Children of four to six want to see a program they have laid out do something real. We need a buildable coding robot kit, presented as a road roller: it drives and steers, rolls a roller in front, measures the distance to things ahead, lights up and makes sounds. A separate card-reading pen, which we already have, sends it programs at 2.4 GHz. A second powered turning output must be movable to other places, because the same pieces must make other builds.

It has to join our large bricks: 16 mm pitch and layer height, 8 mm plates, studs 8.2 mm across and 3.5 mm high, and cross axles 4.8 mm over ribs 1.8 mm wide. It charges through USB Type-C. One press of one button must stop everything. The cell may be reachable only with a tool, and EN 71-1 and EN 62115 apply.

We are a toy moulder with our own presses and toolroom. Our presses run one material and one colour at a time, and there is no soldering on the final assembly line.

| Need | Target or limit |
|---|---|
| Volume | 20,000 kits a year |
| Built size, roller down or raised | at most 240 x 150 x 150 mm |
| Mass | at most 400 g |
| Extra bricks carried | 200 g |
| Floor speed with these | 0.15 to 0.3 m/s |
| Travel measured | in steps of 0.5 mm or less, with direction |
| Running time | 1 h at a mean 1.5 W |
| Pushed by hand when off | freely up to 0.5 m/s |
| Roller raised by hand | at least 30 mm |
| Distance sensor turned by hand | at least 50 degrees each way, and stays |
| Drop, fit for use afterwards | 850 mm |

---

I start with what the robot has to push. I budget 330 g for it, so with 200 g of extra bricks it weighs 5.2 N. On carpet I allow a drag of a tenth of that, 0.52 N. The rougher cases are a child's: a fall from a table, pushing the robot while it is off, lifting it by the roller, and pulling it to pieces every day.

**Two wheels, a ball and a roller on one floor**

Steering with four driven wheels would scrub them sideways at every turn. I use two driven wheels, 52 mm in diameter, and a 12 mm acetal ball 24 mm ahead of their axis. A swivelling wheel would need room to swing under a body that clears the floor by only 10 mm; the ball sits in a notch under the nose.

The roller is the awkward support. On rigid arms it would lift either the ball or the wheels on an uneven floor. So the arms swing freely on an axle 66 mm up, and the roller carries its own end of them. They are 96 mm between axes, which puts them 24.6 degrees below level with the roller down. With motors and crank behind the wheels the torso is tail-heavy, so the arms must also act as a counterweight: lugs on the torso stop them 1 degree lower, and the torso can rock back by no more than about a degree before it has to lift the roller.

A plain drum would roll as well, but would be of little use in another build. I make the roller from four gears of 52 mm, keyed side by side on a cross axle between two seven-hole beams. Pulleys cap both axles, so no special retaining piece is needed.

**Fitting two drives into 64 mm**

The controller covers four by four studs and is two layers high. Each wheel needs 0.26 N x 26 mm = 6.8 mN m. The small brushed motor turns at 9,000 rpm on 3.3 V and stalls at 1.5 mN m. Three stages of 3.2:1 would give 33:1 and about 0.75 m/s, far too fast. Four give 105:1: 86 rpm and 0.23 m/s unloaded. At about 63 % efficiency the wheel stalls at 0.1 N m; I rate it at 0.02. A worm would save gears but resist being pushed, so all stages are spur gears.

Four stages in a row would put the motor 42 mm behind the wheel, where the tub has about 30 mm. I fold the train onto two axes 10.5 mm apart, and the motor lands 21 mm behind the wheel. Three gears in each drive are the same piece. At stall the last tooth carries 100 N mm / 8 mm = 12.5 N. Over 2.3 mm of face at module 0.5, with a form factor of 0.28, that is about 39 MPa, or 46 MPa at a full cell's 3.9 V, against a yield of about 65 MPa for acetal: enough for a short stall.

The folded train also helps with measuring. A 12-slot disc read in two channels gives 48 counts a turn. On the wheel that is 3.4 mm a count, on the third gear 1.06 mm. The second gear turns 10.24 times as fast as the wheel and shares its axis, so a 2 mm steel spindle carries the disc and passes up inside the output gear: 492 counts, 0.33 mm each.

The bearing noses must pass through the side walls. Closed holes would keep a finished gearbox from going in, so the tub has slots open at the top, and tabs on the deck close them.

**Cell, stopping and cables**

The robot should still run its hour when the lithium-polymer cell has lost a fifth of its capacity, and that takes 1.5 Wh / (3.7 V x 0.8) = 0.51 Ah. A flat cell of 0.43 Ah would then stop after 51 minutes. Screw posts and encoder discs leave no room for a longer or wider one, so I take a thicker one of 11 x 23 x 25 mm, which rises between the two encoder sensors. At 87 mAh per cubic centimetre, usual for such cells, it has 0.55 Ah and holds 2.04 Wh. It lies under the main board with a foam cushion 3.5 mm thick, squeezed by 0.7 mm. At roughly 72 kPa on 20 x 16 mm that is 23 N, which holds the 12 g cell, at its largest, through about 200 g of shock. The 850 mm drop exceeds that if it stops within 4 mm, so the cushion must still be sized for it. Two ribs keep it from the encoder discs. Four screws from below close the deck, so the cell needs a tool.

A program must not be able to overrule the stop button. Each press toggles a latch whose MOSFET cuts the supply to all three drives. A diode ahead of the wheel motors' rail keeps pushed wheels from charging the cell.

Two Type-C ports sit 20 mm each side of the centre, where a straight charging plug clears the crank. They also feed the sensor head and the movable motor through white four-core cables. All leads arrive with plugs on, and those in the controller are plugged in from above.

**A head that turns, and a motor that moves**

The head carries a 40 kHz sender and receiver. A slip ring would allow endless turning, but 50 degrees each way does not need it. The cable goes down the open side of an acetal pivot, and two lugs stop the head at 60 degrees each way so that it cannot wind up. An O-ring of 1.5 mm section, squeezed by 0.25 mm, gives the friction. The pivot's length sets that squeeze, not the screw's torque.

The movable output is a cube of two by two studs, two layers high, round a bought 5 V gear motor: 70 rpm, rated 0.02 N m and 0.09 stalled. Here it turns a crank whose handle stands 22.6 mm off centre, so 0.02 N m gives 0.9 N there. A bare axle would turn as well, but it is only 4.8 mm thick and a child can fall on it. So the handle is a hollow knob 15.8 mm across with a rounded end, moulded in one with its axle, and its rim stands on the crank's plate.

**Pieces that children pull apart**

Friction has to come from very small interferences: 0.04 mm on a stud's diameter. That and 80,000 of one brick alone each year call for injection moulding; printing would be too slow and too uneven. Walls are mostly 1.1 to 1.6 mm with 0.6 degrees of draft on most faces. Bricks, beams, drum gears and outer housings are ABS, which is stiff and keeps its size. Axles, crank handle, coupling, pivot and most drive gears are acetal, because they slide or are pushed in again and again. Gearbox housings are PA6, so acetal journals run against a different plastic. Light guide and eye rings are diffusing polycarbonate.

With one material at a time in the press, the TPE tyre is its own piece, stretched by 0.4 mm a side over the ABS hub with a bead in a groove. The orange eye mask is also separate, and glued on.

**Putting it together**

Light guide, button, light board, speaker and cell go into the tub, then the closed gearboxes, the main board and the deck. Wheels snap on from the sides and the caster plugs in from below. Bricks go round the movable motor and the arm axle through them, then slopes, neck and head. The beams and drum follow, with the pulleys as caps, and the crank and cables last. For service, the white cables are unplugged and four screws from below free the deck, which lifts off with the build on it.

**Check against the brief**

Size: met. It is 198 x 128 x 134 mm, and 207 mm long with the arms level. Mass: met on my estimate of 330 g. Extra bricks: met; the load sits over the ball and each wheel needs 6.8 of its 20 mN m. Speed: met by calculation; the unloaded 0.23 m/s at 3.3 V follows the voltage and loses about 7 % to the load, so it is 0.19 m/s at 2.9 V from a nearly empty cell and 0.26 m/s at 3.9 V from a full one. Travel steps: met, 0.33 mm with direction. Roller: met, 40 mm. Sensor: 60 degrees each way, met; that it stays isn't shown, as the ring's friction has yet to be set against the cable's pull, and whether the friction lasts is to be tested.

Running time: met by calculation with a new cell, 2.04 / 1.5 = 1.36 h. With one that has lost a fifth of its capacity, 0.8 x 1.36 = 1.09 h is too close to count as met. Emptied at 0.4 A it may give a little less than its rating; the aged cell can spare 7 % before it misses the hour. Both the rating at this size and that loss are to be tested on samples; if they fall short, the cell must grow. Pushing when off: not shown. At 0.5 m/s the motors give about 7 V; their rail's clamp must open above that, and the drag be worked out and tested. The drop, 2.8 J, is to be tested, and so are both standards; the crank handle sticking out at the rear needs a close look under EN 71-1, broad and rounded as it is, because a child can fall on it. The single-press stop, the Type-C charging, the tool-only cell and the bricks' sizes are met in the design; the grip from 0.04 mm has to be proved in mould trials. The volume is 72 x 20,000 = 1.44 million mouldings a year, for which press hours must be reckoned. The pen's 2.4 GHz radio is noted in the circuit but not drawn yet; its link is to be tested.

Some weak spots stay open. The roller cannot steer, so it slides sideways in every turn; the torque for that is to be worked out, and turning on carpet tested. To charge, the child must first unplug one white cable. The roller follows a dip of only 1.5 mm before the arms reach their stop. Both need your answer. Without extra bricks the tail-heavy torso leans back onto that stop, and the ball hangs a few tenths of a millimetre clear of the floor. Raising the roller frees the torso to tip back about 20 degrees, onto the tub's rear edge, so weight must move forward. Forced above level, as lifting by the roller may do, the arms lever the green slopes off their studs; that stop must move to the axle bricks. The deck has no screws at its rear, because drives and ports fill that space, so it is 2.3 mm thick there; pulling a brick off a rear corner still lifts it by an estimated 1.1 mm, so it needs a catch. A crank turned fast by hand drives current back into its board, where a clamp brakes it.

design.py (build123d, millimetres) builds the pieces and their assembly, and ends with product, the parts list, where each made piece names the folder of its shop programs. Part 1 of 2:

FILE: design.py
"""Coding robot from a large-brick kit, built as a road roller. x points to its rear, y to its right, z up."""

import math

from build123d import *


# The brick system
PITCH, LAYER, PLATE = 16, 16, 8
GAP = 0.1  # a side, between neighbours
WALL, RIB, EDGE, DRAFT, SHUT_OFF = 1.2, 1.1, 0.4, 0.6, 3
STUD_D, STUD_H = 8.2, 3.5
GRIP, TIGHT = 0.04, 0.09  # interference on the diameter: of studs, axles and pins, and of the eye rings
TUBE_D = PITCH * math.sqrt(2) - STUD_D
AXLE_D, AXLE_RIB, AXLE_CORE, AXLE_DIMPLE, DIMPLE_DEPTH, BORE = 4.8, 1.8, 3.6, 1.8, 3, 5.1
LONG_AXLE, PEG = 128, 16
GATE_Z, GATE_L, GATE_SUNK = 2.2, 2.6, 0.5  # pockets in one rib of each axle and in the head face's skirt keep the gates' marks out of the fits
SLOPE_NOSE = 4
THICK = PITCH - 2 * GAP  # beams, gear hubs and pulleys

# Screws: 2.2 thread-forming pan heads, each two diameters or more in its boss
SCREW_L, LONG_SCREW_L, PILOT_D, CLEAR_D, HEAD_ROOM, BOSS_D, WELL_D, WELL_FLOOR = 6.5, 8, 1.75, 2.4, 4.6, 4.4, 6.8, 2.2

# Wheels
WHEEL_D, TYRE_W, TYRE_Y, HUB_D, DISH_D, DISH = 52, 11.5, 33.5, 43, 39, 1.4
BEAD_W, BEAD_H, STRETCH = 3, 1, 0.4  # the tyre's bead in the rim, and how far a side it is stretched
STUB_D, STUB_FLATS, STUB_END, STUB_PLAY = 7.9, 6.2, 8.8, 0.05  # the drive's stub in the hub; lengths from the tyre's inner side
HUB_MOUTH, HUB_SLIT, CATCH = -1, 5.8, 0.22  # two fingers of the hub snap into the stub's groove: about 10 N on, 17 N off
AXIS_Z = WHEEL_D / 2

# Controller
BASE_Z, SHELL = 10, 1.6
DECK_Z = BASE_Z + 2 * LAYER
HALF = 2 * PITCH - GAP
FLOOR_Z = BASE_Z + SHELL
NOTCH_Z, CASTER_X, BALL_D, BALL_PLAY = 17.4, -1.5 * PITCH, 12, 0.15
LIGHT_L, LIGHT_H, LIGHT_W, LIGHT_Z = 35, 15.4, 2, 29.8
BUTTON_HOLE, BUTTON_TRAVEL = (10, -1.6), 0.3
BUTTON_TAB_X, BUTTON_TAB_W, LED_ROOM = 4, 3, 1.3
BUTTON_PAD = 0.7  # 1 mm of foam as squeezed: it takes up the tolerances between button and switch
POSTS = [(x * PITCH, s * y * PITCH) for x, y in ((-1.5, 1.5), (0.5, 0.5)) for s in (-1, 1)]
REAR_T, REAR_X, RECESS, RECESS_Y = 2.3, -6, (11.5, 7.5), 21.5  # the deck is thicker where it overhangs its screws, with recesses for memory and choke
BOARD_T, BOARD_Z, BOARD_X, BOARD_W = 1.2, 36.5, (-28.2, 30.1), 58
BOARD_PLAY = 0.4  # between its rear edge and the deck's tabs
BOARD_FRONT, LEAD_NOTCH, HOLD_Y = -22.6, (24.5, 22), (21, 29.4)  # its edge behind the light board, x and width of the leads' way, the deck's ribs on the gearboxes
PORT_Y, PORT_W, PORT_H, PORT_L, PORT_X = 20, 8.94, 3.26, 7.35, 31.4  # USB Type-C receptacle, where a straight plug clears the crank
PORT_Z = BOARD_Z - PORT_H / 2
LAMP_X, LAMP_BOARD, LAMP_WIRES, SWITCH_H = -26.2, (38, 18.2, 1.0), (5, 7.7), 2.5
SPEAKER_X, SPEAKER_D, SPEAKER_H = -3.2, 20, 3.6
CELL, CELL_X, SHELF_Z, FOAM = (27.5, 23.5, 11.2), -10.4, 22, 0.5  # the largest size of the pack with its protection board
CELL_TOP, CUSHION = SHELF_Z + FOAM + CELL[2], (20, 16, 3.5)  # the cushion's free size: squeezed under the main board, it keeps the cell on its seat
GUARD_X, GUARD_T, GUARD_W, GUARD_Z, CELL_PLAY = -9.2, 1.4, 3.5, 28, 0.1  # two ribs keep the cell from the encoder discs
# On top of the main board, plugged from above: x, y, way of the leads, number of ways
SOCKETS = {"left motor": (18.5, -14, 0, 2), "speaker": (18.5, -4.4, 0, 4), "cell": (18.5, 4.4, 0, 3), "right motor": (18.5, 14, 0, 2), "lamp": (-17, -13, 90, 5)}
SOCKET_PITCH, SOCKET_H = 1.2, 1.65

# Wheel gearbox: z runs outward from the motor's face, the output is at the origin
MODULE, PINION_TEETH, WHEEL_TEETH, SHIFT, BACKLASH = 0.5, 10, 32, 0.3, 0.1
STAGE = WHEEL_TEETH / PINION_TEETH
CENTRES = MODULE * (PINION_TEETH + WHEEL_TEETH) / 2
BOX_Y, BOX_R, BOX_NOSE, BOX_PLATE, BOX_SEAM, BOX_T = 16.9, 10, 16.5, 1.2, 7.4, 12.7
BOX_SCREWS, BOX_PEG, EAR = [(-12.5, 0), (21.5, 5.9)], (21.5, -5.9), 1.6
LEVEL_1, LEVEL, WHEEL_FACE, PINION_FACE = 1.6, 2.4, 1.9, 2.8
PIN_D, PIN_FOOT, JOURNAL_D, BUSH_D, SPINDLE_L = 2, 1.4, 8, 10.8, 22
BUSH_END = HALF - BOX_Y - 0.2
MOTOR_D, MOTOR_FLATS, MOTOR_L, MOTOR_SHAFT, MOTOR_BOSS, MOTOR_TAB = 15.5, 12, 14.5, 1.5, 5, 5
# The disc turns with the second gear, 10.24 times to the wheel's once. Its slots are four channel spacings apart: 492 counts a turn, 0.33 mm each
DISC_D, DISC_SLOTS, DISC_TRACK, DISC_Z, FORK = 15.8, 12, 6.1, -2.6, (4, 4.6, 5.4)

# Arms and drum
ROOT_X, ROOT_Z, ARM_HOLES, ARM_Y = -PITCH, DECK_Z + 1.5 * LAYER, 7, 2.5 * PITCH
ARM_L = (ARM_HOLES - 1) * PITCH
BEAM_TUBE, BEAM_MOUTH, WEB = 10.3, 4.2, 1.4
DRUM_R, DRUM_ROOT, DRUM_TEETH, DRUM_TURN, SPUR_W, SPUR_PHASE = 26, 21.5, 24, 19, 11.2, 3
ARM_DROP = math.degrees(math.asin((ROOT_Z - DRUM_R) / ARM_L))
ARM_RANGE = [-1, round(ARM_DROP + 0.3, 1)]
REST_X, REST_W, REST_L = 9.3, 2.4, 2.4  # the arms swing freely down to a lug in each beam's channel, which keeps the torso from tipping back
PULLEY_D, PULLEY_W, PULLEY_HUB, PULLEY_HOLE = 29.6, 6, 16, (10.3, 3)

# Separate motor and the crank on it
CUBE_X, CUBE_Z, CUBE_WALL, CUBE_SCREW_Y, CUBE_CABLE_Y = PITCH, DECK_Z + PLATE, 1.4, 11.4, 9.8
CUBE_FLOOR = STUD_H + 0.3
N20, N20_FACE, N20_SHAFT, N20_TAB, N20_BOSS, N20_TAB_L = (12, 10, 24), 11.8, 9.3, 3.5, (5, 1.2), 1.5  # GA12-N20 gear motor
DRIVER_BOARD, DRIVER_X, DRIVER_Z, DRIVER_SCREW = (20, 17, 1.0), -3.5, 8.2, 6.6
DRIVER_CABLE, DRIVER_LEADS = (-1.6, 4.5), (-1.6, -4.9)  # sockets under the board
CRANK_X, HANDLE_X, HANDLE_L, HANDLE_ROUND = 43, 45, 24, 5

# Neck and head: in the head x is across, y up and z forward
NECK_Z, NECK_H, SIDE_SOCKET = CUBE_Z + 2 * LAYER, 24, (12.2, 4.6)
PIVOT_D, PIVOT_PLAY, PIVOT_SEAT, PIVOT_SCREW_X, PIVOT_KEY_X, PIVOT_CABLE_X, NECK_ROOF = 8.5, 0.25, 2.6, -2, 0.4, 2.8, 2
CORD, SQUEEZE, FLANGE_T, LUG_W, LUG_R, STOP_W = 1.5, 0.25, 1.6, 2.2, 7.4, 1.6  # the friction ring, the pivot's flange on it, and its stops
CABLE_D, NECK_CABLE_Z, CABLE_STOP = 2, 8, (3.6, 2.5)  # the stop is crimped on and lies behind the wall
HEAD_PAD_D, HEAD_PAD = 24, 0.3  # the head turns on this pad, on the neck's studs
HEAD_Z, HEAD_PAN, HEAD_SWING = NECK_Z + NECK_H + STUD_H + HEAD_PAD, 26, 60
HEAD_H, HEAD_FOOT, HEAD_TOP, HEAD_R, HEAD_BACK, HEAD_RIM, HEAD_WALL = 24.7, 49.4, 35, 6, -12.6, 14.4, 1.4
FACE_Z, FACE_T, MASK_T, MASK_D, MASK_WAIST = 16.4, 2.6, 1.3, 17, 10.2
EYE_X, EYE_Y, RING_D, RING_BORE, SONAR_D, SONAR_L = 9.1, 12.4, 12.3, 10.2, 10, 8
HEAD_SOCKET, SONAR_Z, HEAD_SCREWS, MASK_PEGS = (1, 18.6), 7.6, [(-18, 7.6), (18, 7.6)], [(0, EYE_Y - 3), (0, EYE_Y + 3)]

UP = (Align.CENTER, Align.CENTER, Align.MIN)
CUT = Mode.SUBTRACT


# ---- Features that the pieces share


def drafted(start, end, mode=Mode.ADD, angle=DRAFT, on=Plane.XY):
    """Extrudes the sketch just drawn from one height to the other, narrowing by the draft."""
    prisms = extrude(amount=abs(end - start), taper=angle, mode=Mode.PRIVATE).solids()
    prisms = [on.location * Pos(0, 0, start) * (p if p.center().Z * (end - start) > 0 else p.mirror(Plane.XY)) for p in prisms]
    if mode != Mode.PRIVATE:
        add(prisms, mode=mode)
    return prisms


def straight(start, end, mode=Mode.ADD, on=Plane.XY):
    """The same without draft, for seats, pin holes and low walls."""
    return drafted(start, end, mode, 0, on)


def lean(height, angle=DRAFT):
    return abs(height) * math.tan(math.radians(angle))


def discs(places, d):
    with BuildSketch() as sketch:
        with Locations(*places):
            Circle(d / 2)
    add(sketch.faces())


def slabs(places, x, y):
    with BuildSketch() as sketch:
        with Locations(*places):
            Rectangle(x, y)
    add(sketch.faces())


def turned(points, mode=Mode.ADD, places=((0, 0),), rounds=()):
    """Revolves an outline of (radius, height) about z at each place; rounds lists (corner, radius)."""
    with BuildSketch(Plane.XZ) as profile:
        Polygon(*points, align=None)
        for corner, radius in rounds:
            fillet(profile.vertices().sort_by_distance((*points[corner], 0))[0], radius)
    ring = revolve(profile.sketch, Axis.Z, mode=Mode.PRIVATE)
    if mode != Mode.PRIVATE:
        add([Pos(*place) * ring.solid() for place in places], mode=mode)
    return ring


def pipe(outer, inner, root, tip):
    """Outline of a moulded tube that has these diameters at its tip and thickens toward its root."""
    more = lean(tip - root)
    return [(inner / 2, tip), (outer / 2, tip), (outer / 2 + more, root), (inner / 2 - more, root)]


def outline(nx, ny, inset=0):
    """Plan of a brick of nx by ny studs: every corner is concentric with its stud."""
    with BuildSketch() as plan:
        x, y, r = (n * PITCH - 2 * (GAP + inset) for n in (nx, ny, 1))
        if nx == ny == 1:
            Circle(r / 2)
        elif ny == 1:
            SlotOverall(x, y)
        else:
            RectangleRounded(x, y, r / 2)
    return plan.face()


def grid(nx, ny):
    return [((i - (nx - 1) / 2) * PITCH, (j - (ny - 1) / 2) * PITCH) for i in range(nx) for j in range(ny)]


def cross(start, end, ribs=0, tips=0, angle=DRAFT):
    """The kit's axle section from one height to the other, with its ribs and their tips widened by so much at the start."""
    with BuildPart() as part:
        for size in ((AXLE_D + 1, AXLE_RIB + ribs), (AXLE_RIB + ribs, AXLE_D + 1)):
            slabs([(0, 0)], *size)
            drafted(start, end, angle=angle)
        for d, mode in ((AXLE_CORE + ribs, Mode.ADD), (AXLE_D + tips, Mode.INTERSECT)):
            discs([(0, 0)], d)
            drafted(start, end, mode, angle)
    return part.part


def cross_holes(places, mouth, floor, grip=GRIP):
    """Holes that narrow from the mouth, and at their waist grip an axle by the tips of its ribs."""
    flare = 2 * lean(floor - mouth)
    pin = cross(mouth, floor, 0.1 + flare, flare - grip)
    add([Pos(*place) * pin.solid() for place in places], mode=CUT)


def studs(places, z, depth):
    turned([(0, z - 0.2), (STUD_D / 2, z - 0.2), (STUD_D / 2, z + STUD_H), (0, z + STUD_H)], places=places, rounds=[(2, EDGE)])
    cross_holes(places, z + STUD_H, z + STUD_H - depth)


def clutch(nx, ny, roof, mode=Mode.ADD):
    """Ribs on the walls and tubes between the stud places, which together grip the studs below."""
    tip = (STUD_D - GRIP) / 2 - lean(roof - STUD_H / 3)
    length, places = PITCH / 2 - GAP - WALL / 2 - 0.2 - tip, grid(nx, ny)
    with BuildSketch() as ribs:
        for x, y in places:
            for dx, dy in ((1, 0), (-1, 0), (0, 1), (0, -1)):
                if (x + dx * PITCH, y + dy * PITCH) not in places:
                    with Locations((x + dx * (tip + length / 2), y + dy * (tip + length / 2))):
                        Rectangle(length, RIB + 2 * lean(roof), rotation=90 * dy)
    add(ribs.faces())
    solids = drafted(roof, 0, Mode.PRIVATE)
    if nx > 1:
        outer = (TUBE_D if ny > 1 else PITCH - STUD_D) + GRIP - 2 * lean(STUD_H / 3)
        tube = turned(pipe(outer, outer - 2 * RIB, roof, 0), Mode.PRIVATE)
        solids += [Pos(*place) * tube.solid() for place in grid(nx - 1, max(ny - 1, 1))]
    if mode != Mode.PRIVATE:
        add(solids)
    return solids


def brick_shell(part, nx, ny, height):
    add(outline(nx, ny))
    drafted(0, height)
    fillet(part.edges().group_by(Axis.Z)[-1], EDGE)
    add(outline(nx, ny, WALL - 0.1))
    drafted(0, height - WALL, CUT)
    clutch(nx, ny, height - WALL + 0.2)


def brick(nx, ny, height):
    with BuildPart() as part:
        brick_shell(part, nx, ny, height)
        studs(grid(nx, ny), height, STUD_H + WALL)
        if ny > 1:
            discs(grid(nx - 1, ny - 1), BORE)
            straight(height - WALL, height, CUT)
    return part.part


def screw_wells(places, mouth, top, floor):
    """Hollow posts for screws that go in from below; each has a floor for the head at its top."""
    foot = WELL_D / 2 + lean(top - mouth)
    turned([(0, mouth + 0.4), (foot, mouth + 0.4), (WELL_D / 2, top), (0, top)], places=places)
    seat = top - floor
    turned([(0, mouth), (HEAD_ROOM / 2 + lean(seat - mouth), mouth), (HEAD_ROOM / 2, seat), (CLEAR_D / 2, seat), (CLEAR_D / 2, top), (0, top)], CUT, places)


def screw_bosses(places, root, tip, depth):
    way = math.copysign(1, root - tip)
    turned([(0, tip), (BOSS_D / 2, tip), (BOSS_D / 2 + lean(root - tip), root), (0, root)], places=places)
    turned([(0, tip), (PILOT_D / 2 + 0.2, tip), (PILOT_D / 2, tip + 0.3 * way), (PILOT_D / 2 - 1.3 * lean(depth), tip + depth * way), (0, tip + depth * way)], CUT, places)


# ---- Bricks


def make_brick_2x2():
    return brick(2, 2, LAYER)


def make_brick_1x2():
    return brick(2, 1, LAYER)


def make_plate_2x2():
    return brick(2, 2, PLATE)


def make_plate_1x2():
    return brick(2, 1, PLATE)


def make_round_cap():
    with BuildPart() as part:
        brick_shell(part, 1, 1, PLATE)
    return part.part


def make_axle_brick():
    """Has a lug at each side of its outer bearing, so that it serves left and right"""
    sag, side = math.radians(ARM_DROP - ARM_RANGE[0]), PITCH - GAP
    rise = (THICK / 2 - WALL - REST_W / 2 - REST_X * math.sin(sag)) / math.cos(sag)
    with BuildPart() as part:
        add(brick(2, 2, LAYER))
        slabs([(0, 0)], BORE + 1, TUBE_D + 2)  # the arm's axle passes a notch in the tube, and runs in the two walls
        drafted(0, (LAYER + BORE + 1) / 2, CUT)
        discs([(0, LAYER / 2)], BORE)
        straight(-PITCH, PITCH, CUT, Plane.XZ)
        with BuildSketch():
            with Locations((-REST_X, LAYER / 2), (REST_X, LAYER / 2)):
                SlotCenterToCenter(2 * rise, REST_W, rotation=90)
        drafted(side - 0.7, side + REST_L, on=Plane.XZ)
    return part.part


def slope_body(inset):
    with BuildPart() as part:
        add(outline(3, 2, inset))
        drafted(0, LAYER - inset)
        nose = Plane((-PITCH / 2, 0, LAYER), z_dir=(SLOPE_NOSE - LAYER, 0, PITCH))
        split(bisect_by=nose.offset(-inset), keep=Keep.BOTTOM)
    return part.part


def make_slope():
    with BuildPart() as part:
        add(slope_body(0))
        fillet([edge for edge in part.edges() if edge.bounding_box().min.Z > 1], EDGE)
        add(slope_body(WALL), mode=CUT)
        inner = slope_body(WALL / 2)
        add([solid & inner for solid in clutch(3, 2, LAYER - WALL + 0.2, Mode.PRIVATE)])
        studs([(x + PITCH / 2, y) for x, y in grid(2, 2)], LAYER, STUD_H + WALL)
    return part.part


# ---- Arms and drum


def make_beam():
    """Lies along x from the root, which is keyed on its axle, to the drum's bearing."""
    holes = [(k * PITCH, 0) for k in range(ARM_HOLES)]
    face = THICK / 2
    with BuildPart() as part:
        add(Pos(ARM_L / 2, 0) * outline(ARM_HOLES, 1))
        drafted(0, face, angle=0.8)
        add(Pos(ARM_L / 2, 0) * outline(ARM_HOLES, 1, WALL))
        drafted(face, WEB / 2, CUT, 1)
        slabs(holes, RIB + lean(face), THICK - WALL)
        drafted(0, face - 0.6)
        discs(holes, BEAM_TUBE + 2 * lean(face))
        drafted(0, face)
        mouth, step = (STUD_D - GRIP) / 2, face - BEAM_MOUTH
        turned([(0, step), (mouth - lean(2), step), (mouth + lean(BEAM_MOUTH - 2), face - 0.15), (mouth + 0.15, face), (0, face)], CUT, holes)
        turned([(0, 0), (BORE / 2, 0), (BORE / 2 + lean(step), step), (0, step)], CUT, holes[1:])
        cross_holes(holes[:1], step, 0, GRIP / 2)  # in a stiff boss
        mirror(about=Plane.XY)
    return part.part


def axle(length):
    """The kit's cross axle along z, with a dimple in each end."""
    with BuildPart() as part:
        add(cross(0, length, angle=0))
        r = AXLE_D / 2
        turned([(0, 0), (r - 0.3, 0), (r + 0.1, 0.4), (r + 0.1, length - 0.4), (r - 0.3, length), (0, length)], Mode.INTERSECT)
        for end, floor in ((0, DIMPLE_DEPTH), (length, length - DIMPLE_DEPTH)):
            discs([(0, 0)], AXLE_DIMPLE)
            straight(end, floor, CUT)
        slabs([(r, 0)], 2 * GATE_SUNK, AXLE_D)
        straight(GATE_Z - GATE_L / 2, GATE_Z + GATE_L / 2, CUT)
    return part.part


def make_long_axle():
    return axle(LONG_AXLE)


def make_crank_handle():
    """A hollow knob on an axle; its rim stands on the crank's plate, round the stud that grips the axle."""
    rim, top, r = CRANK_X + PLATE - HANDLE_X, HANDLE_L - SHELL, THICK / 2
    root = top + 0.2
    more = 2 * lean(root - rim + WALL)  # the axle has its full size at the waist of the stud's hole
    with BuildPart() as part:
        add(cross(root, 0, more, more))
        turned([(0, 0), (AXLE_D / 2 - 0.3, 0), (AXLE_D / 2 + 0.3, 0.6), (AXLE_D / 2 + 0.3, root + 1), (0, root + 1)], Mode.INTERSECT)
        turned([(0, top), (r - SHELL - lean(top - rim), top), (r - SHELL, rim), (r, rim), (r - lean(HANDLE_L - rim), HANDLE_L), (0, HANDLE_L)],
               rounds=[(1, HANDLE_ROUND - SHELL), (4, HANDLE_ROUND)])
    return part.part


def make_axle_peg():
    return axle(PEG)


def axle_boss(root, tip):
    """Two parallel ribs across the hub, each bowed round the cross hole: they spring apart as the axle goes in."""
    more, gap = 2 * lean(tip - root), AXLE_RIB + 0.5
    with BuildPart() as boss:
        with BuildSketch():
            Circle((AXLE_D + 2 * RIB + more) / 2)
            Rectangle(AXLE_RIB + 2.6 + more, PULLEY_HUB, mode=Mode.INTERSECT)
        drafted(root, tip)
        slabs([(0, 0)], PULLEY_HUB - 2.2, gap + 2 + more)
        drafted(root, tip - math.copysign(0.1, tip - root))
        slabs([(0, 0)], PULLEY_HUB, gap)
        drafted(tip, root, CUT)
    add(boss.solids())


def make_pulley():
    r, hub, disc = PULLEY_D / 2, PULLEY_HUB / 2, PULLEY_W - 1.3
    with BuildPart() as part:
        turned([(0, disc), (r - 2.8, disc), (r - 2.7, 0.8), (r, 0.8), (r, 1.9), (r - 1.5, 2.7), (r - 1.5, PULLEY_W - 2), (r, PULLEY_W - 1.2), (r, PULLEY_W - 0.1),
                (hub, PULLEY_W), (hub, 9.6), (hub - 0.9, 10.2), (hub - 0.9, 12.2), (hub, 12.8), (hub, THICK), (hub - 1.2, THICK), (hub - 1.25, 13.6), (hub - 2, 12.8), (hub - 2.1, PULLEY_W), (0, PULLEY_W)],
               rounds=[(3, 0.3), (8, 0.3), (14, 0.3)])
        axle_boss(disc + 0.5, THICK)
        slabs([(0, -5.8), (0, 5.8)], RIB + 0.15, 2.6)
        drafted(disc + 0.5, THICK - 0.5)
        turned(pipe(PULLEY_HUB, PULLEY_HUB - 2 * RIB, disc + 0.5, 0))  # thrust ring toward the beam
        discs([(0, 0)], AXLE_D + 2 * RIB + 0.1)
        drafted(disc + 0.5, 0)
        for mouth in (0, THICK):
            cross_holes([(0, 0)], mouth, PULLEY_W - 0.3)
        discs([(0, PULLEY_HOLE[0])], PULLEY_HOLE[1])
        straight(disc - 0.1, PULLEY_W + 0.1, CUT)
    return part.part


def gear_side(root, tip, rib_top, reach):
    """Hub, axle boss and four ribs on one side of a drum gear's web; the rib along y is an arrow."""
    turned(pipe(PULLEY_HUB - 0.4, PULLEY_HUB - 0.4 - 2 * WALL, root, tip))
    axle_boss(root, tip)
    with BuildSketch() as ribs:
        with PolarLocations((reach + 7.2) / 2, 4):
            Rectangle(reach - 7.2, WALL + 0.1)
        Polygon((-1.9, reach - 5.4), (1.9, reach - 5.4), (0.65, reach - 1.4), (-0.65, reach - 1.4), align=None)
    add(ribs.faces())
    drafted(root, rib_top)


def tooth_plan(inner):
    """A drum tooth from above: thick at the root, with curved flanks up to a narrow land."""
    with BuildSketch() as plan:
        with BuildLine():
            Polyline((DRUM_ROOT + 1.6, -1.75), *[(x, -y) for x, y in inner[::-1]], *inner, (DRUM_ROOT + 1.6, 1.75))
            for side in (-1, 1):
                RadiusArc((DRUM_ROOT + 1.6, 1.75 * side), (DRUM_R, 0.95 * side), 7 * side)
            Line((DRUM_R, -0.95), (DRUM_R, 0.95))
        make_face()
    return plan.face()


def make_spur_gear():
    half, bore = SPUR_W / 2, DRUM_ROOT - WALL
    with BuildPart() as tooth:
        add(tooth_plan([(bore + 0.4, 1.8)]))
        drafted(0, half)
        turned([(bore, 0), (DRUM_R + 1, 0), (DRUM_R + 1, 1.8), (DRUM_R - 1.5, half), (bore, half)], Mode.INTERSECT, rounds=[(3, 3.4)])
    with BuildSketch() as hollow:
        with PolarLocations(bore + 1.3, DRUM_TEETH, SPUR_PHASE):
            SlotOverall(4.4, 1.3)
    with BuildPart() as part:
        turned([(0, 0), (DRUM_ROOT, 0), (DRUM_ROOT - lean(half), half), (bore, half), (bore - lean(half), WEB / 2), (0, WEB / 2)])
        with PolarLocations(0, DRUM_TEETH, SPUR_PHASE):
            add(tooth.part)
        add(hollow.faces())
        drafted(half, WEB / 2, CUT)
        gear_side(0.3, THICK / 2, 2.6, bore - 1.2)
        cross_holes([(0, 0)], THICK / 2, 0)
        mirror(about=Plane.XY)
    return part.part


BEVEL_WEB = 2.8  # inner face of the web; the teeth lean toward -z


def make_bevel_gear():
    rim, bore = THICK / 2, DRUM_ROOT - WALL
    with BuildPart() as tooth:
        for end, angle in ((rim - 1.2, 1), (-2, 4)):
            add(tooth_plan([(16.6, 0.6), (bore + 0.6, 1.8)]))
            drafted(BEVEL_WEB, end, angle=angle)
        turned([(17, BEVEL_WEB + 0.2), (DRUM_R - 2.2, -1.9), (DRUM_R + 0.6, -0.2), (DRUM_R + 0.6, 3), (DRUM_R - 1.6, rim - 1.9), (bore + 0.5, rim - 1.3), (bore + 0.5, BEVEL_WEB + 0.2)],
               Mode.INTERSECT, rounds=[(1, 1.5), (4, 3)])
    with BuildPart() as part:
        top = BEVEL_WEB + WEB
        turned([(0, BEVEL_WEB), (DRUM_ROOT, BEVEL_WEB), (DRUM_ROOT - lean(rim), rim), (bore, rim), (bore - lean(rim), top), (0, top)])
        with PolarLocations(0, DRUM_TEETH):
            add(tooth.part)
        gear_side(top - 0.4, rim, top + 1.8, bore + 0.3)
        gear_side(BEVEL_WEB + 0.4, -rim, BEVEL_WEB - 1.4, 16)
        for mouth in (-rim, rim):
            cross_holes([(0, 0)], mouth, BEVEL_WEB)
    return part.part


# ---- Wheels: z runs outward from the tyre's inner side


def stub_section(more=0):
    with BuildSketch() as section:
        Circle((STUB_D + more) / 2)
        Rectangle(2 * STUB_D, STUB_FLATS + more, mode=Mode.INTERSECT)
    return section.face()


def make_wheel_hub():
    r, face, bead = HUB_D / 2, TYRE_W + 0.6, TYRE_W / 2
    bore, barb = (STUB_D + STUB_PLAY) / 2, STUB_D / 2 - CATCH
    with BuildPart() as socket:  # flats drive the wheel, and a bead inside each finger keeps it on
        add(stub_section(STUB_PLAY))
        drafted(HUB_MOUTH, STUB_END)
        add(stub_section(STUB_PLAY + 0.6))
        drafted(HUB_MOUTH, HUB_MOUTH + 0.4, angle=36)
        with BuildPart(mode=CUT):
            turned([(bore + 0.2, HUB_MOUTH), (barb, -0.2), (barb, 0), (barb + 0.5, 0.5), (bore + 0.5, 0.5), (bore + 0.5, HUB_MOUTH)])
        slabs([(x, y) for x in (-4.2, 4.2) for y in (-2.75, 2.75)], 4.6, 1.15)
        drafted(HUB_MOUTH, HUB_SLIT)
    with BuildPart() as part:
        with BuildSketch(Plane.XZ):
            with BuildLine():
                Polyline((0, face - DISH), (0, STUB_END), (6, STUB_END), (r - 2.4, face - SHELL - 0.3), (r - 2.2, 0.3), (r, 0.3), (r, bead - BEAD_W / 2 - 0.2),
                         (r - BEAD_H, bead - BEAD_W / 2), (r - BEAD_H, bead + BEAD_W / 2), (r, bead + BEAD_W / 2 + 0.2), (r, TYRE_W - 0.4), (DISH_D / 2 + 0.3, face), (DISH_D / 2, face))
                Line((0, face - DISH), (2, face - DISH))
                TangentArc((2, face - DISH), (DISH_D / 2, face), tangent=(1, 0))
            make_face()
        revolve(axis=Axis.Z)
        for angles, end in (((60, 120, 240, 300), 2), ((0, 180), HUB_SLIT + 0.5)):  # spokes, low behind the fingers
            with BuildSketch():
                with Locations(*[Rot(0, 0, angle) * Pos(r / 2 + 0.8, 0) for angle in angles]):
                    Rectangle(r - 4.6, WALL)
            drafted(face - DISH - 0.15, end)
        discs([(0, 0)], STUB_D + 2 * WALL + 0.1)
        drafted(STUB_END + 0.3, HUB_MOUTH)
        add(socket.part, mode=CUT)
    return part.part


def make_tyre():
    r, seat, mid = WHEEL_D / 2, HUB_D / 2 - STRETCH, TYRE_W / 2
    with BuildPart() as part:
        turned([(seat, 0), (r - 0.1, 0), (r, mid), (r - 0.1, TYRE_W), (seat, TYRE_W), (seat - 0.05, mid + BEAD_W / 2 + 0.1), (seat - BEAD_H + 0.05, mid + BEAD_W / 2 - 0.1),
                (seat - BEAD_H + 0.05, mid - BEAD_W / 2 + 0.1), (seat - 0.05, mid - BEAD_W / 2 - 0.1)], rounds=[(1, 1.2), (3, 1.2)])
    return part.part


# ---- Caster: x along its two studs, z = 0 at the plate's rim

CASTER_H, BALL_Z = NOTCH_Z - BASE_Z, BALL_D / 2 - BASE_Z
FINGER_END, BARB_R, BARB_Z, FINGER_W = -6.5, 5.7, -6.1, 8.6


def caster_windows():
    """The room over the two barbs, open through the roof."""
    room = BALL_D / 2 + BALL_PLAY
    with BuildPart() as part:
        slabs([(0, -5.6), (0, 5.6)], FINGER_W + 1.14, 5.2)
        drafted(CASTER_H, BARB_Z, angle=SHUT_OFF)
        turned([(0, BARB_Z), (BARB_R, BARB_Z), (room, BARB_Z + 1.1), (room + lean(CASTER_H - BARB_Z), CASTER_H), (0, CASTER_H)], Mode.INTERSECT)
    return part.part


def make_caster_housing():
    room, roof, r = BALL_D / 2 + BALL_PLAY, CASTER_H - WALL + 0.2, PITCH / 2 - 0.3
    with BuildPart() as barbed:
        slabs([(0, 0)], FINGER_W, PITCH + 2)
        drafted(CASTER_H, FINGER_END)
        turned([(BARB_R + 0.15, FINGER_END), (r - 0.7, FINGER_END), (r, 0), (r, roof), (BARB_R, roof), (BARB_R, BARB_Z)], Mode.INTERSECT)
    with BuildPart() as plain:  # a cone, slit into two broad fingers and two narrow ones
        slabs([(0, 0)], PITCH + 2, 3.6)
        slabs([(0, -5.7), (0, 5.7)], PITCH + 2, 4.1)
        drafted(roof, FINGER_END)
        turned([(room + 0.05, FINGER_END), (r - 0.5, FINGER_END), (r + 0.6, 0), (r + 0.7, roof), (room - 0.1, roof)], Mode.INTERSECT)
    with BuildPart() as part:
        add(outline(2, 1))
        drafted(0, CASTER_H)
        fillet(part.edges().group_by(Axis.Z)[-1], EDGE)
        add(outline(2, 1, WALL))
        drafted(0, CASTER_H - WALL, CUT)
        add(barbed.solids() + plain.solids())
        add(caster_windows(), mode=CUT)
        discs([(0, 0)], 3.6)  # the pad that the ball runs on
        drafted(roof, BALL_Z + BALL_D / 2 + 0.02)
        studs(grid(2, 1), CASTER_H, STUD_H - 0.9)
    return part.part


def make_caster_ball():
    with BuildPart() as part:
        Sphere(BALL_D / 2)
    return part.part


# ---- Wheel gearboxes


def spur(teeth, shift):
    """Involute outline at 20 degrees, with a tooth on +x."""
    pitch, angle, addendum = MODULE * teeth / 2, math.radians(20), 0.95 if shift > 0 else 1
    base, tip, root = pitch * math.cos(angle), pitch + MODULE * (addendum + shift), pitch - MODULE * (1.25 - shift)
    thick = MODULE * (math.pi / 2 + 2 * shift * math.tan(angle)) - BACKLASH / 2

    def flank(r, middle, side):
        roll = math.acos(min(base / r, 1))
        turn = middle + side * (thick / (2 * pitch) + math.tan(angle) - angle - math.tan(roll) + roll)
        return r * math.cos(turn), r * math.sin(turn)

    start = max(base, root)
    with BuildSketch() as section:
        with BuildLine():
            for k in range(teeth):
                middle, following = (2 * math.pi * n / teeth for n in (k, k + 1))
                for side in (-1, 1):
                    ThreePointArc(*[flank(r, middle, side) for r in (start, (start + tip) / 2, tip)])
                    if start > root:
                        Line(flank(root, middle, side), flank(start, middle, side))
                Line(flank(tip, middle, -1), flank(tip, middle, 1))
                Line(flank(root, middle, 1), flank(root, following, -1))
        make_face()
    return section.face()


def make_pinion():
    with BuildPart() as part:
        add(spur(PINION_TEETH, SHIFT))
        straight(0, WHEEL_FACE + 0.3)
        discs([(0, 0)], MOTOR_SHAFT - GRIP)
        straight(0, WHEEL_FACE + 0.3, CUT)
    return part.part


def make_compound_gear():
    with BuildPart() as part:
        add(spur(WHEEL_TEETH, -SHIFT))
        straight(0, WHEEL_FACE)
        add(spur(PINION_TEETH, SHIFT))
        straight(WHEEL_FACE, WHEEL_FACE + PINION_FACE)
        discs([(0, 0)], PIN_D + 0.1)
        straight(0, WHEEL_FACE + PINION_FACE, CUT)
    return part.part


OUTPUT_Z = LEVEL_1 + 3 * LEVEL
SPINDLE_Z = DISC_Z + 0.5
TYRE_Z = TYRE_Y - BOX_Y - OUTPUT_Z  # the tyre's inner side, from the output gear's face
JOURNAL_END, SPINDLE_END = BUSH_END + 0.1 - OUTPUT_Z, SPINDLE_Z + SPINDLE_L + 0.3 - OUTPUT_Z


def make_output_gear():
    """Its journal runs on without a shoulder as the wheel's stub, with two flats and a groove; the steel spindle lies inside."""
    collar, end, r, stub = BOX_T - BOX_PLATE - 0.1 - OUTPUT_Z, TYRE_Z + STUB_END, JOURNAL_D / 2, STUB_D / 2
    less = lean(STUB_END - HUB_MOUTH - 0.8)
    with BuildPart() as part:
        turned([(0, 0), (r + 1, 0), (r + 1, collar), (r, collar), (stub, JOURNAL_END), (stub, TYRE_Z - 0.9), (stub - CATCH - 0.03, TYRE_Z - 0.3), (stub - CATCH - 0.03, TYRE_Z - 0.05),
                (stub - 0.01, TYRE_Z + CATCH - 0.02), (stub - less, end - 0.8), (stub - 0.5, end), (0, end)])
        with BuildSketch(Plane.YZ):
            flat = STUB_FLATS / 2
            Polygon((r + 0.1, JOURNAL_END), (r + 0.1, end), (flat - 0.4, end), (flat - less, end - 0.8), (flat, JOURNAL_END + 0.9), align=None)
            mirror(about=Plane.YZ)
        extrude(amount=r, both=True, mode=CUT)
        add(spur(WHEEL_TEETH, -SHIFT))
        straight(0, WHEEL_FACE + 0.4)
        bore = PIN_D / 2 + 0.05
        turned([(0, 0), (bore + 0.3, 0), (bore, 0.3), (bore, SPINDLE_END), (1.7 - lean(end - SPINDLE_END), SPINDLE_END), (1.7, end), (0, end)], CUT)
    return part.part


def make_encoder_disc():
    with BuildPart() as part:
        hub = -DISC_Z - 0.2
        bore = (PIN_D - GRIP) / 2  # blind, to keep the spindle's end from the cell
        turned([(0, -0.5), (DISC_D / 2, -0.5), (DISC_D / 2, 0.5), (2.2, 0.5), (2.2, hub), (bore, hub), (bore, 0.5), (0, 0.5)])
        with BuildSketch():
            with PolarLocations(DISC_TRACK, DISC_SLOTS):
                Rectangle(1.8, math.pi * DISC_TRACK / DISC_SLOTS)
        straight(-0.5, 0.5, CUT)
    return part.part


def box_plan(length, inset=0):
    with BuildSketch() as plan:
        with Locations((length / 2, 0)):
            SlotCenterToCenter(length, 2 * (BOX_R - inset))
    return plan.face()


def box_ear():
    with BuildSketch() as ear:
        with Locations((BOX_SCREWS[0][0] + 1, 0)):
            SlotCenterToCenter(2, BOSS_D)
    return ear.face()


def make_gearbox_case():
    motor = 2 * CENTRES
    with BuildPart() as part:
        add([box_plan(BOX_NOSE), box_ear()])
        drafted(BOX_SEAM, 0, angle=1)
        add(box_plan(BOX_NOSE, WALL))
        drafted(BOX_SEAM, BOX_PLATE, CUT, 1)
        discs([BOX_SCREWS[1], BOX_PEG], BOSS_D - 0.3)
        drafted(BOX_PLATE, BOX_SEAM, angle=1)
        discs([(0, 0)], PIN_D + 1.9)  # inner bearing of the spindle, and thrust face of the second gear
        straight(BOX_PLATE, LEVEL_1 + LEVEL - 0.1)
        discs([(CENTRES, 0)], PIN_D + 2)
        straight(BOX_PLATE, LEVEL_1 - 0.05)
        discs([(CENTRES, 0)], PIN_D + 2.4)  # blind seat of the pin, which the tub's wall keeps in at its other end
        straight(0, -PIN_FOOT - 1)
        slabs([(motor - 1.5, side * (MOTOR_FLATS - GRIP + WALL) / 2) for side in (-1, 1)], 6, WALL)  # jaws on the motor's flats
        straight(0, -2.5)
        for place, d in (((0, 0), PIN_D + 0.1), ((CENTRES, 0), PIN_D - GRIP), ((motor, 0), MOTOR_BOSS - GRIP)):
            discs([place], d)
            straight(-PIN_FOOT, LEVEL_1 + LEVEL, CUT)
        discs(BOX_SCREWS, PILOT_D + 0.05)
        discs([BOX_PEG], PIN_D + 0.2)
        drafted(BOX_SEAM, BOX_PLATE, CUT, 0.8)
    return part.part


def make_gearbox_cover():
    with BuildPart() as part:
        add([box_plan(BOX_NOSE), box_ear()])
        drafted(BOX_SEAM, BOX_SEAM + EAR, angle=1.5)
        add(box_plan(CENTRES, 0.08))
        drafted(BOX_SEAM + EAR, BOX_T, angle=1.2)
        add(box_plan(CENTRES, WALL))
        drafted(BOX_SEAM, BOX_T - BOX_PLATE, CUT, 1.2)
        discs([(CENTRES, 0)], PIN_D + 2)  # thrust face of the third gear
        straight(BOX_T - BOX_PLATE, LEVEL_1 + 2 * LEVEL + WHEEL_FACE + PINION_FACE + 0.1)
        discs([(0, 0)], BUSH_D)
        straight(BOX_T, BUSH_END)
        turned([(0, BOX_SEAM), (PIN_D / 2, BOX_SEAM), (PIN_D / 2, BOX_SEAM - 2.2), (PIN_D / 2 - 0.3, BOX_SEAM - 2.5), (0, BOX_SEAM - 2.5)], places=[BOX_PEG])
        discs([(0, 0)], JOURNAL_D + 0.24)
        drafted(BOX_T - BOX_PLATE, BUSH_END, CUT, 0.8)
        for places, d in (([(CENTRES, 0)], PIN_D + 0.05), (BOX_SCREWS, CLEAR_D)):
            discs(places, d)
            straight(BOX_SEAM, BUSH_END, CUT)
    return part.part


# ---- Controller

SLOT_W, PORT_SLOT = BUSH_D + 0.1, PORT_W + 0.3
REBATE = 0.95


def slots(ease):
    """Side view of the slots in the tub's walls, for a wheel's bush and for the ports."""
    shapes = []
    for width, z, places in ((SLOT_W, AXIS_Z, [0]), (PORT_SLOT, PORT_Z - PORT_H / 2 - 0.15, [-PORT_Y, PORT_Y])):
        low, high = width / 2 - ease, width / 2 - ease + lean(DECK_Z - z, SHUT_OFF)
        with BuildSketch() as slot:
            for x in places:
                Polygon((x - low, z), (x + low, z), (x + high, DECK_Z), (x - high, DECK_Z), align=None)
        shapes.append(slot.faces())
    return shapes


def notch_plan(more):
    """The caster's notch between the two round feet."""
    foot = 1.5 * PITCH
    with BuildSketch() as plan:
        front = -HALF + 0.9 if more else -HALF - 3
        Polygon((front, -foot), (-foot, -foot), (-foot, -PITCH - 0.3 - more), (-PITCH + 0.1 + more, -PITCH - 0.3 - more),
                (-PITCH + 0.1 + more, PITCH + 0.3 + more), (-foot, PITCH + 0.3 + more), (-foot, foot), (front, foot), align=None)
        with Locations((-foot - 0.3, -foot), (-foot - 0.3, foot)):
            Circle(PITCH / 2 - 0.2 - more, mode=CUT)
    return plan.faces().sort_by(SortBy.AREA)[-1]


def light_plan(inset):
    with BuildSketch() as plan:
        SlotOverall(LIGHT_L - 2 * inset, LIGHT_H - 2 * inset)
    return plan.face()

def make_controller_tub():
    both, sockets = (-1, 1), [(CASTER_X, y) for y, _ in grid(2, 1)]
    seat_y, guard_y = SPEAKER_D / 2 + 1, CELL[1] / 2 + CELL_PLAY + GUARD_W / 2
    with BuildPart() as part:
        add(outline(4, 4))
        drafted(DECK_Z, BASE_Z)
        fillet(part.edges().group_by(Axis.Z)[0], 0.6)
        add(outline(4, 4, SHELL))
        drafted(DECK_Z, FLOOR_Z, CUT)
        add(outline(4, 4, REBATE))
        straight(DECK_Z - SHELL, DECK_Z, CUT)
        add(notch_plan(SHELL))
        drafted(FLOOR_Z - 0.5, NOTCH_Z + SHELL)
        discs(sockets, STUD_D + 2.8)
        straight(NOTCH_Z, SHELF_Z)
        slabs([(CASTER_X - 5.6, y) for _, y in sockets], 2.4, 7)
        straight(NOTCH_Z, SHELF_Z)
        # Inside: seats of speaker, cell, light board and gearboxes, and a stop between the motors
        turned(pipe(SPEAKER_D + 2.6, SPEAKER_D + 0.2, FLOOR_Z - 0.2, FLOOR_Z + 2.4), places=[(SPEAKER_X, 0)])
        slabs([(-5.5, s * seat_y) for s in both], 19, 1.4)
        drafted(FLOOR_Z - 0.2, SHELF_Z)
        slabs([(LAMP_X + LAMP_BOARD[2] + 4, s * (CELL[1] / 2 + 1.05)) for s in both], 8.05, 1.5)  # fence the cell, and take the push on the button
        drafted(NOTCH_Z + SHELL - 0.2, LIGHT_Z + 2)
        slabs([(GUARD_X, s * guard_y) for s in both], GUARD_T, GUARD_W)  # a guard at each side of the cell, just ahead of the disc, tied to the seat by a web
        drafted(FLOOR_Z - 0.2, GUARD_Z)
        slabs([(GUARD_X, s * (seat_y + guard_y) / 2) for s in both], GUARD_T, guard_y - seat_y)
        drafted(FLOOR_Z - 0.2, SHELF_Z)
        slabs([(LAMP_X + LAMP_BOARD[2] + 0.7, s * (LAMP_BOARD[0] / 2 + 0.2)) for s in both], 1.7, 3.2)
        drafted(FLOOR_Z - 0.2, LIGHT_Z + 3)
        slabs([(2 * CENTRES + 0.3, s * 3.6) for s in both], MOTOR_D + 3.9, 1.3)  # cradles under the motors' free ends
        drafted(FLOOR_Z - 0.2, AXIS_Z + 1.5)
        slabs([(2 * CENTRES, 0)], MOTOR_D + 0.3, 9)
        drafted(AXIS_Z + 1.5, AXIS_Z - MOTOR_FLATS / 2 - 0.05, CUT)
        slabs([(2 * CENTRES, 0)], 5, 2.3)
        drafted(FLOOR_Z - 0.2, AXIS_Z + 2)
        for middle, width, top in ((BOX_Y + 6.3, 14.6, AXIS_Z - BOX_R), (BOX_Y - 0.7, 1.3, AXIS_Z - BOX_R + 2.4), (BOX_Y + BOX_T + 0.65, 1.2, AXIS_Z - BOX_R + 3)):
            slabs([(x, s * middle) for x in (2, CENTRES) for s in both], 1.3, width)
            drafted(FLOOR_Z - 0.2, top)
        screw_wells(POSTS, BASE_Z, BOARD_Z, WELL_FLOOR)
        add(notch_plan(0))
        drafted(BASE_Z - 1, NOTCH_Z, CUT)
        with BuildSketch():  # three ribs in each socket grip a stud
            with Locations(*sockets):
                Circle(STUD_D / 2 + 0.4)
                with PolarLocations(STUD_D / 2, 3):
                    Rectangle(2, RIB, mode=CUT)
                Circle((STUD_D - GRIP) / 2)
        straight(NOTCH_Z, NOTCH_Z + STUD_H + 0.1, CUT)
        with BuildSketch():  # sound holes
            with Locations((SPEAKER_X, 0)):
                Circle(0.9)
                with PolarLocations(3.4, 6):
                    Circle(0.9)
                with PolarLocations(6.8, 12):
                    Circle(0.9)
        straight(BASE_Z, FLOOR_Z, CUT)
        wheel, ports = slots(0)
        for s in both:
            add(wheel)
            straight(s * (HALF - SHELL - 0.3), s * (HALF + 1), CUT, Plane.XZ)
            discs([(0, AXIS_Z)], SLOT_W)
            straight(s * (HALF - SHELL - 0.3), s * (HALF + 1), CUT, Plane.XZ)
        add(ports)
        straight(HALF - SHELL - 0.3, HALF + 1, CUT, Plane.YZ)
        add(Pos(0, LIGHT_Z) * light_plan(-0.1))
        straight(-HALF - 1, -HALF + SHELL + 0.25, CUT, Plane.YZ)
    return part.part


def make_controller_deck():
    under, rear_under = DECK_Z - SHELL, DECK_Z - REAR_T
    with BuildPart() as tabs:  # they close the slots over the bushes and the ports
        wheel, ports = slots(0.1)
        add(wheel)
        straight(-HALF, HALF, on=Plane.XZ)
        slabs([(0, 0)], 2 * HALF, 2 * HALF)
        straight(BASE_Z, AXIS_Z + 2.5, CUT)
        discs([(0, AXIS_Z)], SLOT_W)
        straight(-HALF, HALF, CUT, Plane.XZ)
        add([face & (Pos(0, BOARD_Z + 0.1 + PITCH) * Face.make_rect(4 * PITCH, 2 * PITCH)) for face in ports])
        straight(0, HALF, on=Plane.YZ)
        add(outline(4, 4))
        drafted(DECK_Z, BASE_Z, Mode.INTERSECT)
        add(outline(4, 4, SHELL - 0.1))
        drafted(BASE_Z, under, CUT, DRAFT)
        slabs([(0, 0)], 2 * (BOARD_X[1] + BOARD_PLAY), BOARD_W)
        drafted(BOARD_Z, rear_under, CUT)
    with BuildPart() as part:
        add(outline(4, 4, REBATE + 0.1))
        straight(under, DECK_Z)
        with BuildSketch():  # the thicker rear
            add(outline(4, 4, SHELL + 0.15))
            split(bisect_by=Plane.YZ.offset(REAR_X))
            with Locations(*[(REAR_X, s * RECESS_Y) for s in (-1, 1)]):
                RectangleRounded(2 * RECESS[0], RECESS[1], 1.5, mode=CUT)
        drafted(under, rear_under)
        add(tabs.solids())
        studs([place for place in grid(4, 4) if place not in POSTS], DECK_Z, STUD_H - 0.9)
        studs(POSTS, DECK_Z, STUD_H - 1.5)
        screw_bosses(POSTS, under + 0.2, BOARD_Z + BOARD_T, LONG_SCREW_L - WELL_FLOOR - BOARD_T + 0.6)
        slabs([(CENTRES, s * sum(HOLD_Y) / 2) for s in (-1, 1)], WALL + 0.1, HOLD_Y[1] - HOLD_Y[0])  # hold the gearboxes down on the tub's ribs, past the board
        drafted(under + 0.2, AXIS_Z + BOX_R)
    return part.part


WALL_X = -HALF + lean(DECK_Z - LIGHT_Z)  # the front wall's outside at the light; light guide and button have z = 0 there, and z outward
GUIDE_T, PAD_Z = SHELL + 0.3, WALL_X - LAMP_X + SWITCH_H + BUTTON_PAD


def make_light_guide():
    """Reaches back to the ring of LEDs, but for two notches that stop the button's tabs and let the switch pass"""
    back = WALL_X - LAMP_X + LED_ROOM
    with BuildPart() as part:
        add(light_plan(0))
        straight(back, 0.2)
        fillet(part.edges().group_by(Axis.Z)[-1], 0.6)
        slabs([(s * (LIGHT_L / 2 - 0.4), 0) for s in (-1, 1)], 2.4, 5)  # lugs behind the wall
        straight(-SHELL - 0.05, -SHELL - 1.2)
        slabs([(s * (LIGHT_L / 2 - 0.75), 0) for s in (-1, 1)], 1.1, 3)  # feet on the board
        straight(back, WALL_X - LAMP_X)
        add(light_plan(LIGHT_W))
        straight(back, 0.2, CUT)
        slabs([(0, 0)], 2 * BUTTON_TAB_X + BUTTON_TAB_W + 0.6, LIGHT_H + 1)
        straight(back, -GUIDE_T, CUT)
    return part.part


def make_power_button():
    with BuildPart() as part:
        add(light_plan(LIGHT_W + 0.2))
        straight(PAD_Z - BUTTON_PAD, 0)
        fillet(part.edges().group_by(Axis.Z)[-1], 0.3)
        slabs([(x * BUTTON_TAB_X, y * (LIGHT_H / 2 - LIGHT_W)) for x in (-1, 1) for y in (-1, 1)], BUTTON_TAB_W, 2.4)  # tabs behind the light guide
        straight(-GUIDE_T, PAD_Z - BUTTON_PAD)
        with BuildSketch():
            add(light_plan(LIGHT_W + 1.5))
            Rectangle(5, RIB, mode=CUT)  # crossed ribs press the switch
            Rectangle(RIB, LIGHT_H, mode=CUT)
        straight(-1.4, -GUIDE_T - 2, CUT)
        discs([(0, 0)], 6.4)
        straight(PAD_Z, PAD_Z - BUTTON_PAD, CUT)
        discs([BUTTON_HOLE], 2.2)
        straight(-GUIDE_T, 0, CUT)
    return part.part


def board(plan, thickness, holes):
    with BuildPart() as part:
        with BuildSketch():
            add(plan)
            if holes:
                with Locations(*holes):
                    Circle(CLEAR_D / 2, mode=CUT)
        extrude(amount=thickness)
    return part.part


def plain_plan(x, y, radius, centre=(0, 0)):
    with BuildSketch() as plan:
        with Locations(centre):
            RectangleRounded(x, y, radius)
    return plan.face()


def make_main_board():
    """Open notches pass the light board and its lead, the other leads, and the deck's two ribs."""
    reach = 20
    with BuildSketch() as plan:
        add(plain_plan(BOARD_X[1] - BOARD_X[0], BOARD_W, 5, (sum(BOARD_X) / 2, 0)))
        for x, width in ((BOARD_FRONT - reach / 2, LAMP_BOARD[0] + 1.6), (LEAD_NOTCH[0] + reach / 2, LEAD_NOTCH[1])):
            with Locations((x, 0)):
                RectangleRounded(reach, width, 1.5, mode=CUT)
        with Locations(*[(CENTRES, s * (HOLD_Y[0] - 0.7 + reach / 2)) for s in (-1, 1)]):
            RectangleRounded(WALL + 1.6, reach, 1, mode=CUT)
    return board(plan.face(), BOARD_T, POSTS)


def make_light_board():
    return board(plain_plan(*LAMP_BOARD[:2], 1), LAMP_BOARD[2], [])


# ---- Separate motor: a cube split on its axis, which is x; z = 0 at the seam


CUBE_OPENINGS = [(0, STUD_D + 0.45), (CUBE_CABLE_Y, CABLE_D)]  # y and diameter: the coupling's bearing, the cable's way


def cube_openings():
    for y, d in CUBE_OPENINGS:
        discs([(y, 0)], d)
    straight(PITCH - 3, PITCH, CUT, Plane.YZ)


def make_motor_case():
    floor, length = CUBE_FLOOR - LAYER, N20[2] + N20_BOSS[1]
    with BuildPart() as skirt:
        clutch(2, 2, CUBE_FLOOR + 0.2)
    with BuildPart() as part:
        add(outline(2, 2))
        drafted(0, -LAYER)
        add(outline(2, 2, CUBE_WALL))
        drafted(0, floor + WALL, CUT)
        add(outline(2, 2, WALL + 0.1))
        drafted(-LAYER, floor, CUT)
        add([Pos(0, 0, -LAYER) * solid for solid in skirt.solids()])
        slabs([(N20_FACE, 0)], 2.8, N20[0] + 3)  # two cradles, and a stop at each end of the motor
        slabs([(N20_FACE - N20[2] + 5, 0)], 1.4, N20[0] + 4)
        slabs([(N20_FACE - length - 0.1, 0)], 2.4, 1.6)
        drafted(floor + 0.5, 0)
        slabs([(N20_FACE - length / 2, 0)], length + 0.4, N20[0] + 0.2)
        drafted(0, -N20[1] / 2, CUT)
        slabs([(N20_FACE + 1, 0)], 3, STUD_D + 2)
        drafted(0, -N20[1] / 2 - 0.3, CUT)
        screw_wells([(0, -CUBE_SCREW_Y), (0, CUBE_SCREW_Y)], floor, 0, SHELL)
        cube_openings()
    return part.part


def make_motor_lid():
    with BuildPart() as part:
        add(outline(2, 2))
        drafted(0, LAYER)
        fillet(part.edges().group_by(Axis.Z)[-1], EDGE)
        add(outline(2, 2, CUBE_WALL))
        drafted(0, LAYER - CUBE_WALL, CUT)
        roof = LAYER - CUBE_WALL + 0.2
        slabs([(N20_FACE - 2, 0)], 1.3, 8)  # holds the motor down
        drafted(roof, N20[1] / 2)
        slabs([(0, s * (CUBE_SCREW_Y + 2.3)) for s in (-1, 1)], 3.5, 2.6)  # tie the bosses to the walls
        drafted(roof, 0)
        screw_bosses([(0, -CUBE_SCREW_Y), (0, CUBE_SCREW_Y)], roof, 0, 9)
        screw_bosses([(DRIVER_X + s * DRIVER_SCREW, 0) for s in (-1, 1)], roof, DRIVER_Z + DRIVER_BOARD[2], 6)
        studs(grid(2, 2), LAYER, STUD_H - 0.9)
        cube_openings()
    return part.part


COUPLING_X = N20_FACE + 1
COUPLING_L, COLLAR = CRANK_X + STUD_H - CUBE_X - COUPLING_X, PITCH - GAP - CUBE_WALL - 0.3 - COUPLING_X


def n20_shaft_section(d):
    with BuildSketch() as section:
        Circle(d / 2)
        with Locations((d - 0.5, 0)):
            Rectangle(d, d, mode=CUT)
    return section.face()


def make_coupling():
    """On the gear motor's flat; its end is a stud with a cross socket."""
    r, bore = STUD_D / 2, N20_SHAFT - 0.8
    with BuildPart() as part:
        turned([(0, 0), (r + 0.7, 0), (r + 0.7, COLLAR), (r + lean(COUPLING_L - COLLAR - STUD_H), COLLAR), (r, COUPLING_L - STUD_H), (r, COUPLING_L), (0, COUPLING_L)], rounds=[(5, EDGE)])
        add(n20_shaft_section(3 - GRIP + 2 * lean(bore - 1.7)))
        drafted(0, bore, CUT)
        cross_holes([(0, 0)], COUPLING_L, CRANK_X + PLATE + STUD_H - PEG - CUBE_X - COUPLING_X - 0.1)
    return part.part


def make_driver_board():
    return board(plain_plan(*DRIVER_BOARD[:2], 3), DRIVER_BOARD[2], [(-DRIVER_SCREW, 0), (DRIVER_SCREW, 0)])


# ---- Neck and head

SOCKET_Z = NECK_H - PLATE - 0.2
FLANGE_R, FLANGE_Y = PIVOT_D / 2 + CORD, PIVOT_SEAT + CORD - SQUEEZE  # the flange's underside, above the head's


def side_pads(width, z, roof, depth):
    """Round-bottomed pads inside both side walls of a 2 x 2 brick, hanging from its roof."""
    with BuildSketch() as pad:
        with Locations((0, z)):
            Circle(width / 2)
        Polygon((-width / 2, z), (width / 2, z), (width / 2 + lean(roof - z), roof), (-width / 2 - lean(roof - z), roof), align=None)
    wall = PITCH - GAP - 0.7
    for side in (-1, 1):
        face = Plane.XZ * pad.face()
        slab = extrude(Pos(0, side * wall, 0) * face, depth, dir=(0, -side, 0), mode=Mode.PRIVATE)
        add(slab.split(Plane((0, side * (wall - depth), roof), z_dir=(0, side, lean(1))), Keep.TOP))


def pivot_key(more):
    """The part of the pivot that enters the neck's roof; the window for it passes the cable's plug."""
    with BuildSketch() as key:
        Circle((PIVOT_D + more) / 2)
        with Locations((PIVOT_KEY_X - more / 2 - PIVOT_D / 2, 0)):
            Rectangle(PIVOT_D, 2 * PIVOT_D, mode=CUT)
    return key.face()


def cable_slit():
    """Side view of the slit through which the cable is pressed up into its hole."""
    neck, mouth = 0.4 * CABLE_D, 0.4 * CABLE_D + lean(NECK_CABLE_Z, SHUT_OFF)
    with BuildSketch() as slit:
        Polygon((-mouth, 0), (mouth, 0), (neck, NECK_CABLE_Z), (-neck, NECK_CABLE_Z), align=None)
    return slit.face()


def make_neck():
    width, depth = SIDE_SOCKET
    z, roof, side = SOCKET_Z, NECK_H - WALL + 0.2, PITCH - GAP
    with BuildSketch() as ribs:
        with Locations((0, z)), PolarLocations((STUD_D - GRIP) / 2 + 1.1, 4):
            Rectangle(2.3, RIB + 0.1)
    with BuildSketch() as corners:  # the walls round these two pockets are thicker
        with Locations((-4.6, z + 5.6), (4.6, z + 5.6)):
            Rectangle(3.4, 2.8)
        with Locations((0, z)):
            Circle(width / 2 + 1.05, mode=CUT)
    with BuildPart() as part:
        brick_shell(part, 2, 2, NECK_H)
        side_pads(width + 3.2, z, roof, depth + 0.6)
        for s in (-1, 1):  # sockets for a stud in both sides
            discs([(0, z)], width)
            drafted(s * side, s * (side - depth), CUT, on=Plane.XZ)
            add(ribs.faces())
            drafted(s * (side - depth - 0.2), s * (side - 0.3), on=Plane.XZ)
            add(corners.faces())
            straight(s * side, s * (side - 2.8), CUT, Plane.XZ)
        studs(grid(2, 2), NECK_H, STUD_H - 0.9)
        # The pivot's seat, and the cable's open way through tube and wall
        discs([(0, 0)], TUBE_D - RIB)
        straight(roof, NECK_H - NECK_ROOF)
        add(pivot_key(0.1))
        discs([(PIVOT_SCREW_X, 0)], CLEAR_D)
        straight(NECK_H - NECK_ROOF, NECK_H, CUT)
        slabs([(TUBE_D / 2 - RIB / 2, 0)], 4, CABLE_D + 0.7)
        drafted(0, NECK_CABLE_Z + 4, CUT)
        add(cable_slit())
        straight(PITCH - 3, PITCH, CUT, Plane.YZ)
        discs([(0, NECK_CABLE_Z)], CABLE_D + 0.1)
        straight(PITCH - 3, PITCH, CUT, Plane.YZ)
    return part.part


PIVOT_L = STUD_H + HEAD_PAD + FLANGE_Y


def make_head_pivot():
    """Screwed down on the neck's roof, at z = 0, so that its length sets the ring's squeeze. The cable is laid into its open side"""
    top, r = PIVOT_L + FLANGE_T, PIVOT_D / 2
    with BuildPart() as part:
        turned([(0, 0), (r - lean(PIVOT_L), 0), (r, PIVOT_L), (FLANGE_R, PIVOT_L), (FLANGE_R, top), (0, top)])
        add(pivot_key(-2 * lean(PIVOT_L) - 0.04))
        straight(0, 0.6 - NECK_ROOF)
        add(pivot_key(-2 * lean(PIVOT_L) - 0.04))
        drafted(0.6 - NECK_ROOF, 0.2 - NECK_ROOF, angle=35)
        with BuildSketch():  # two lugs, between which the head's rib swings
            for s in (-1, 1):
                with Locations(Rot(0, 0, s * HEAD_SWING) * Pos(LUG_R / 2 + 1, s * (STOP_W + LUG_W) / 2)):
                    Rectangle(LUG_R, LUG_W)
            Circle(LUG_R, mode=Mode.INTERSECT)
        straight(PIVOT_L, top)
        with BuildSketch():
            with Locations((PIVOT_CABLE_X + LUG_R / 2, 0)):
                SlotCenterToCenter(LUG_R, CABLE_D + 0.55)
        drafted(-NECK_ROOF, top, CUT)
        depth = SCREW_L - NECK_ROOF + 1
        turned([(0, 0), (PILOT_D / 2 + 0.2, 0), (PILOT_D / 2, 0.3), (PILOT_D / 2 - 1.3 * lean(depth), depth), (0, depth)], CUT, [(PIVOT_SCREW_X, 0)])
        discs([(-1.2, 0)], 3.2)  # cored from above
        drafted(top, depth + 1, CUT)
    return part.part


def head_plan(inset=0):
    """The head from the front: a trapezoid with round corners."""
    with BuildSketch() as plan:
        Polygon((-HEAD_FOOT / 2, 0), (HEAD_FOOT / 2, 0), (HEAD_TOP / 2, HEAD_H), (-HEAD_TOP / 2, HEAD_H), align=None)
        if inset:
            offset(amount=-inset, kind=Kind.INTERSECTION)
        fillet(plan.vertices(), HEAD_R - inset)
    return plan.face()


def mask_plan(more=0):
    with BuildSketch() as plan:
        r, waist = MASK_D / 2 + more, MASK_WAIST / 2 + more
        blend = (EYE_X**2 + waist**2 - r**2) / (2 * (r - waist))
        with Locations((0, EYE_Y)):
            with Locations((-EYE_X, 0), (EYE_X, 0)):
                Circle(r)
            Rectangle(2 * EYE_X * blend / (r + blend), 2 * (waist + blend) * r / (r + blend))
            with Locations((0, -waist - blend), (0, waist + blend)):
                Circle(blend, mode=CUT)
    return plan.face()


EYES = [(-EYE_X, EYE_Y), (EYE_X, EYE_Y)]
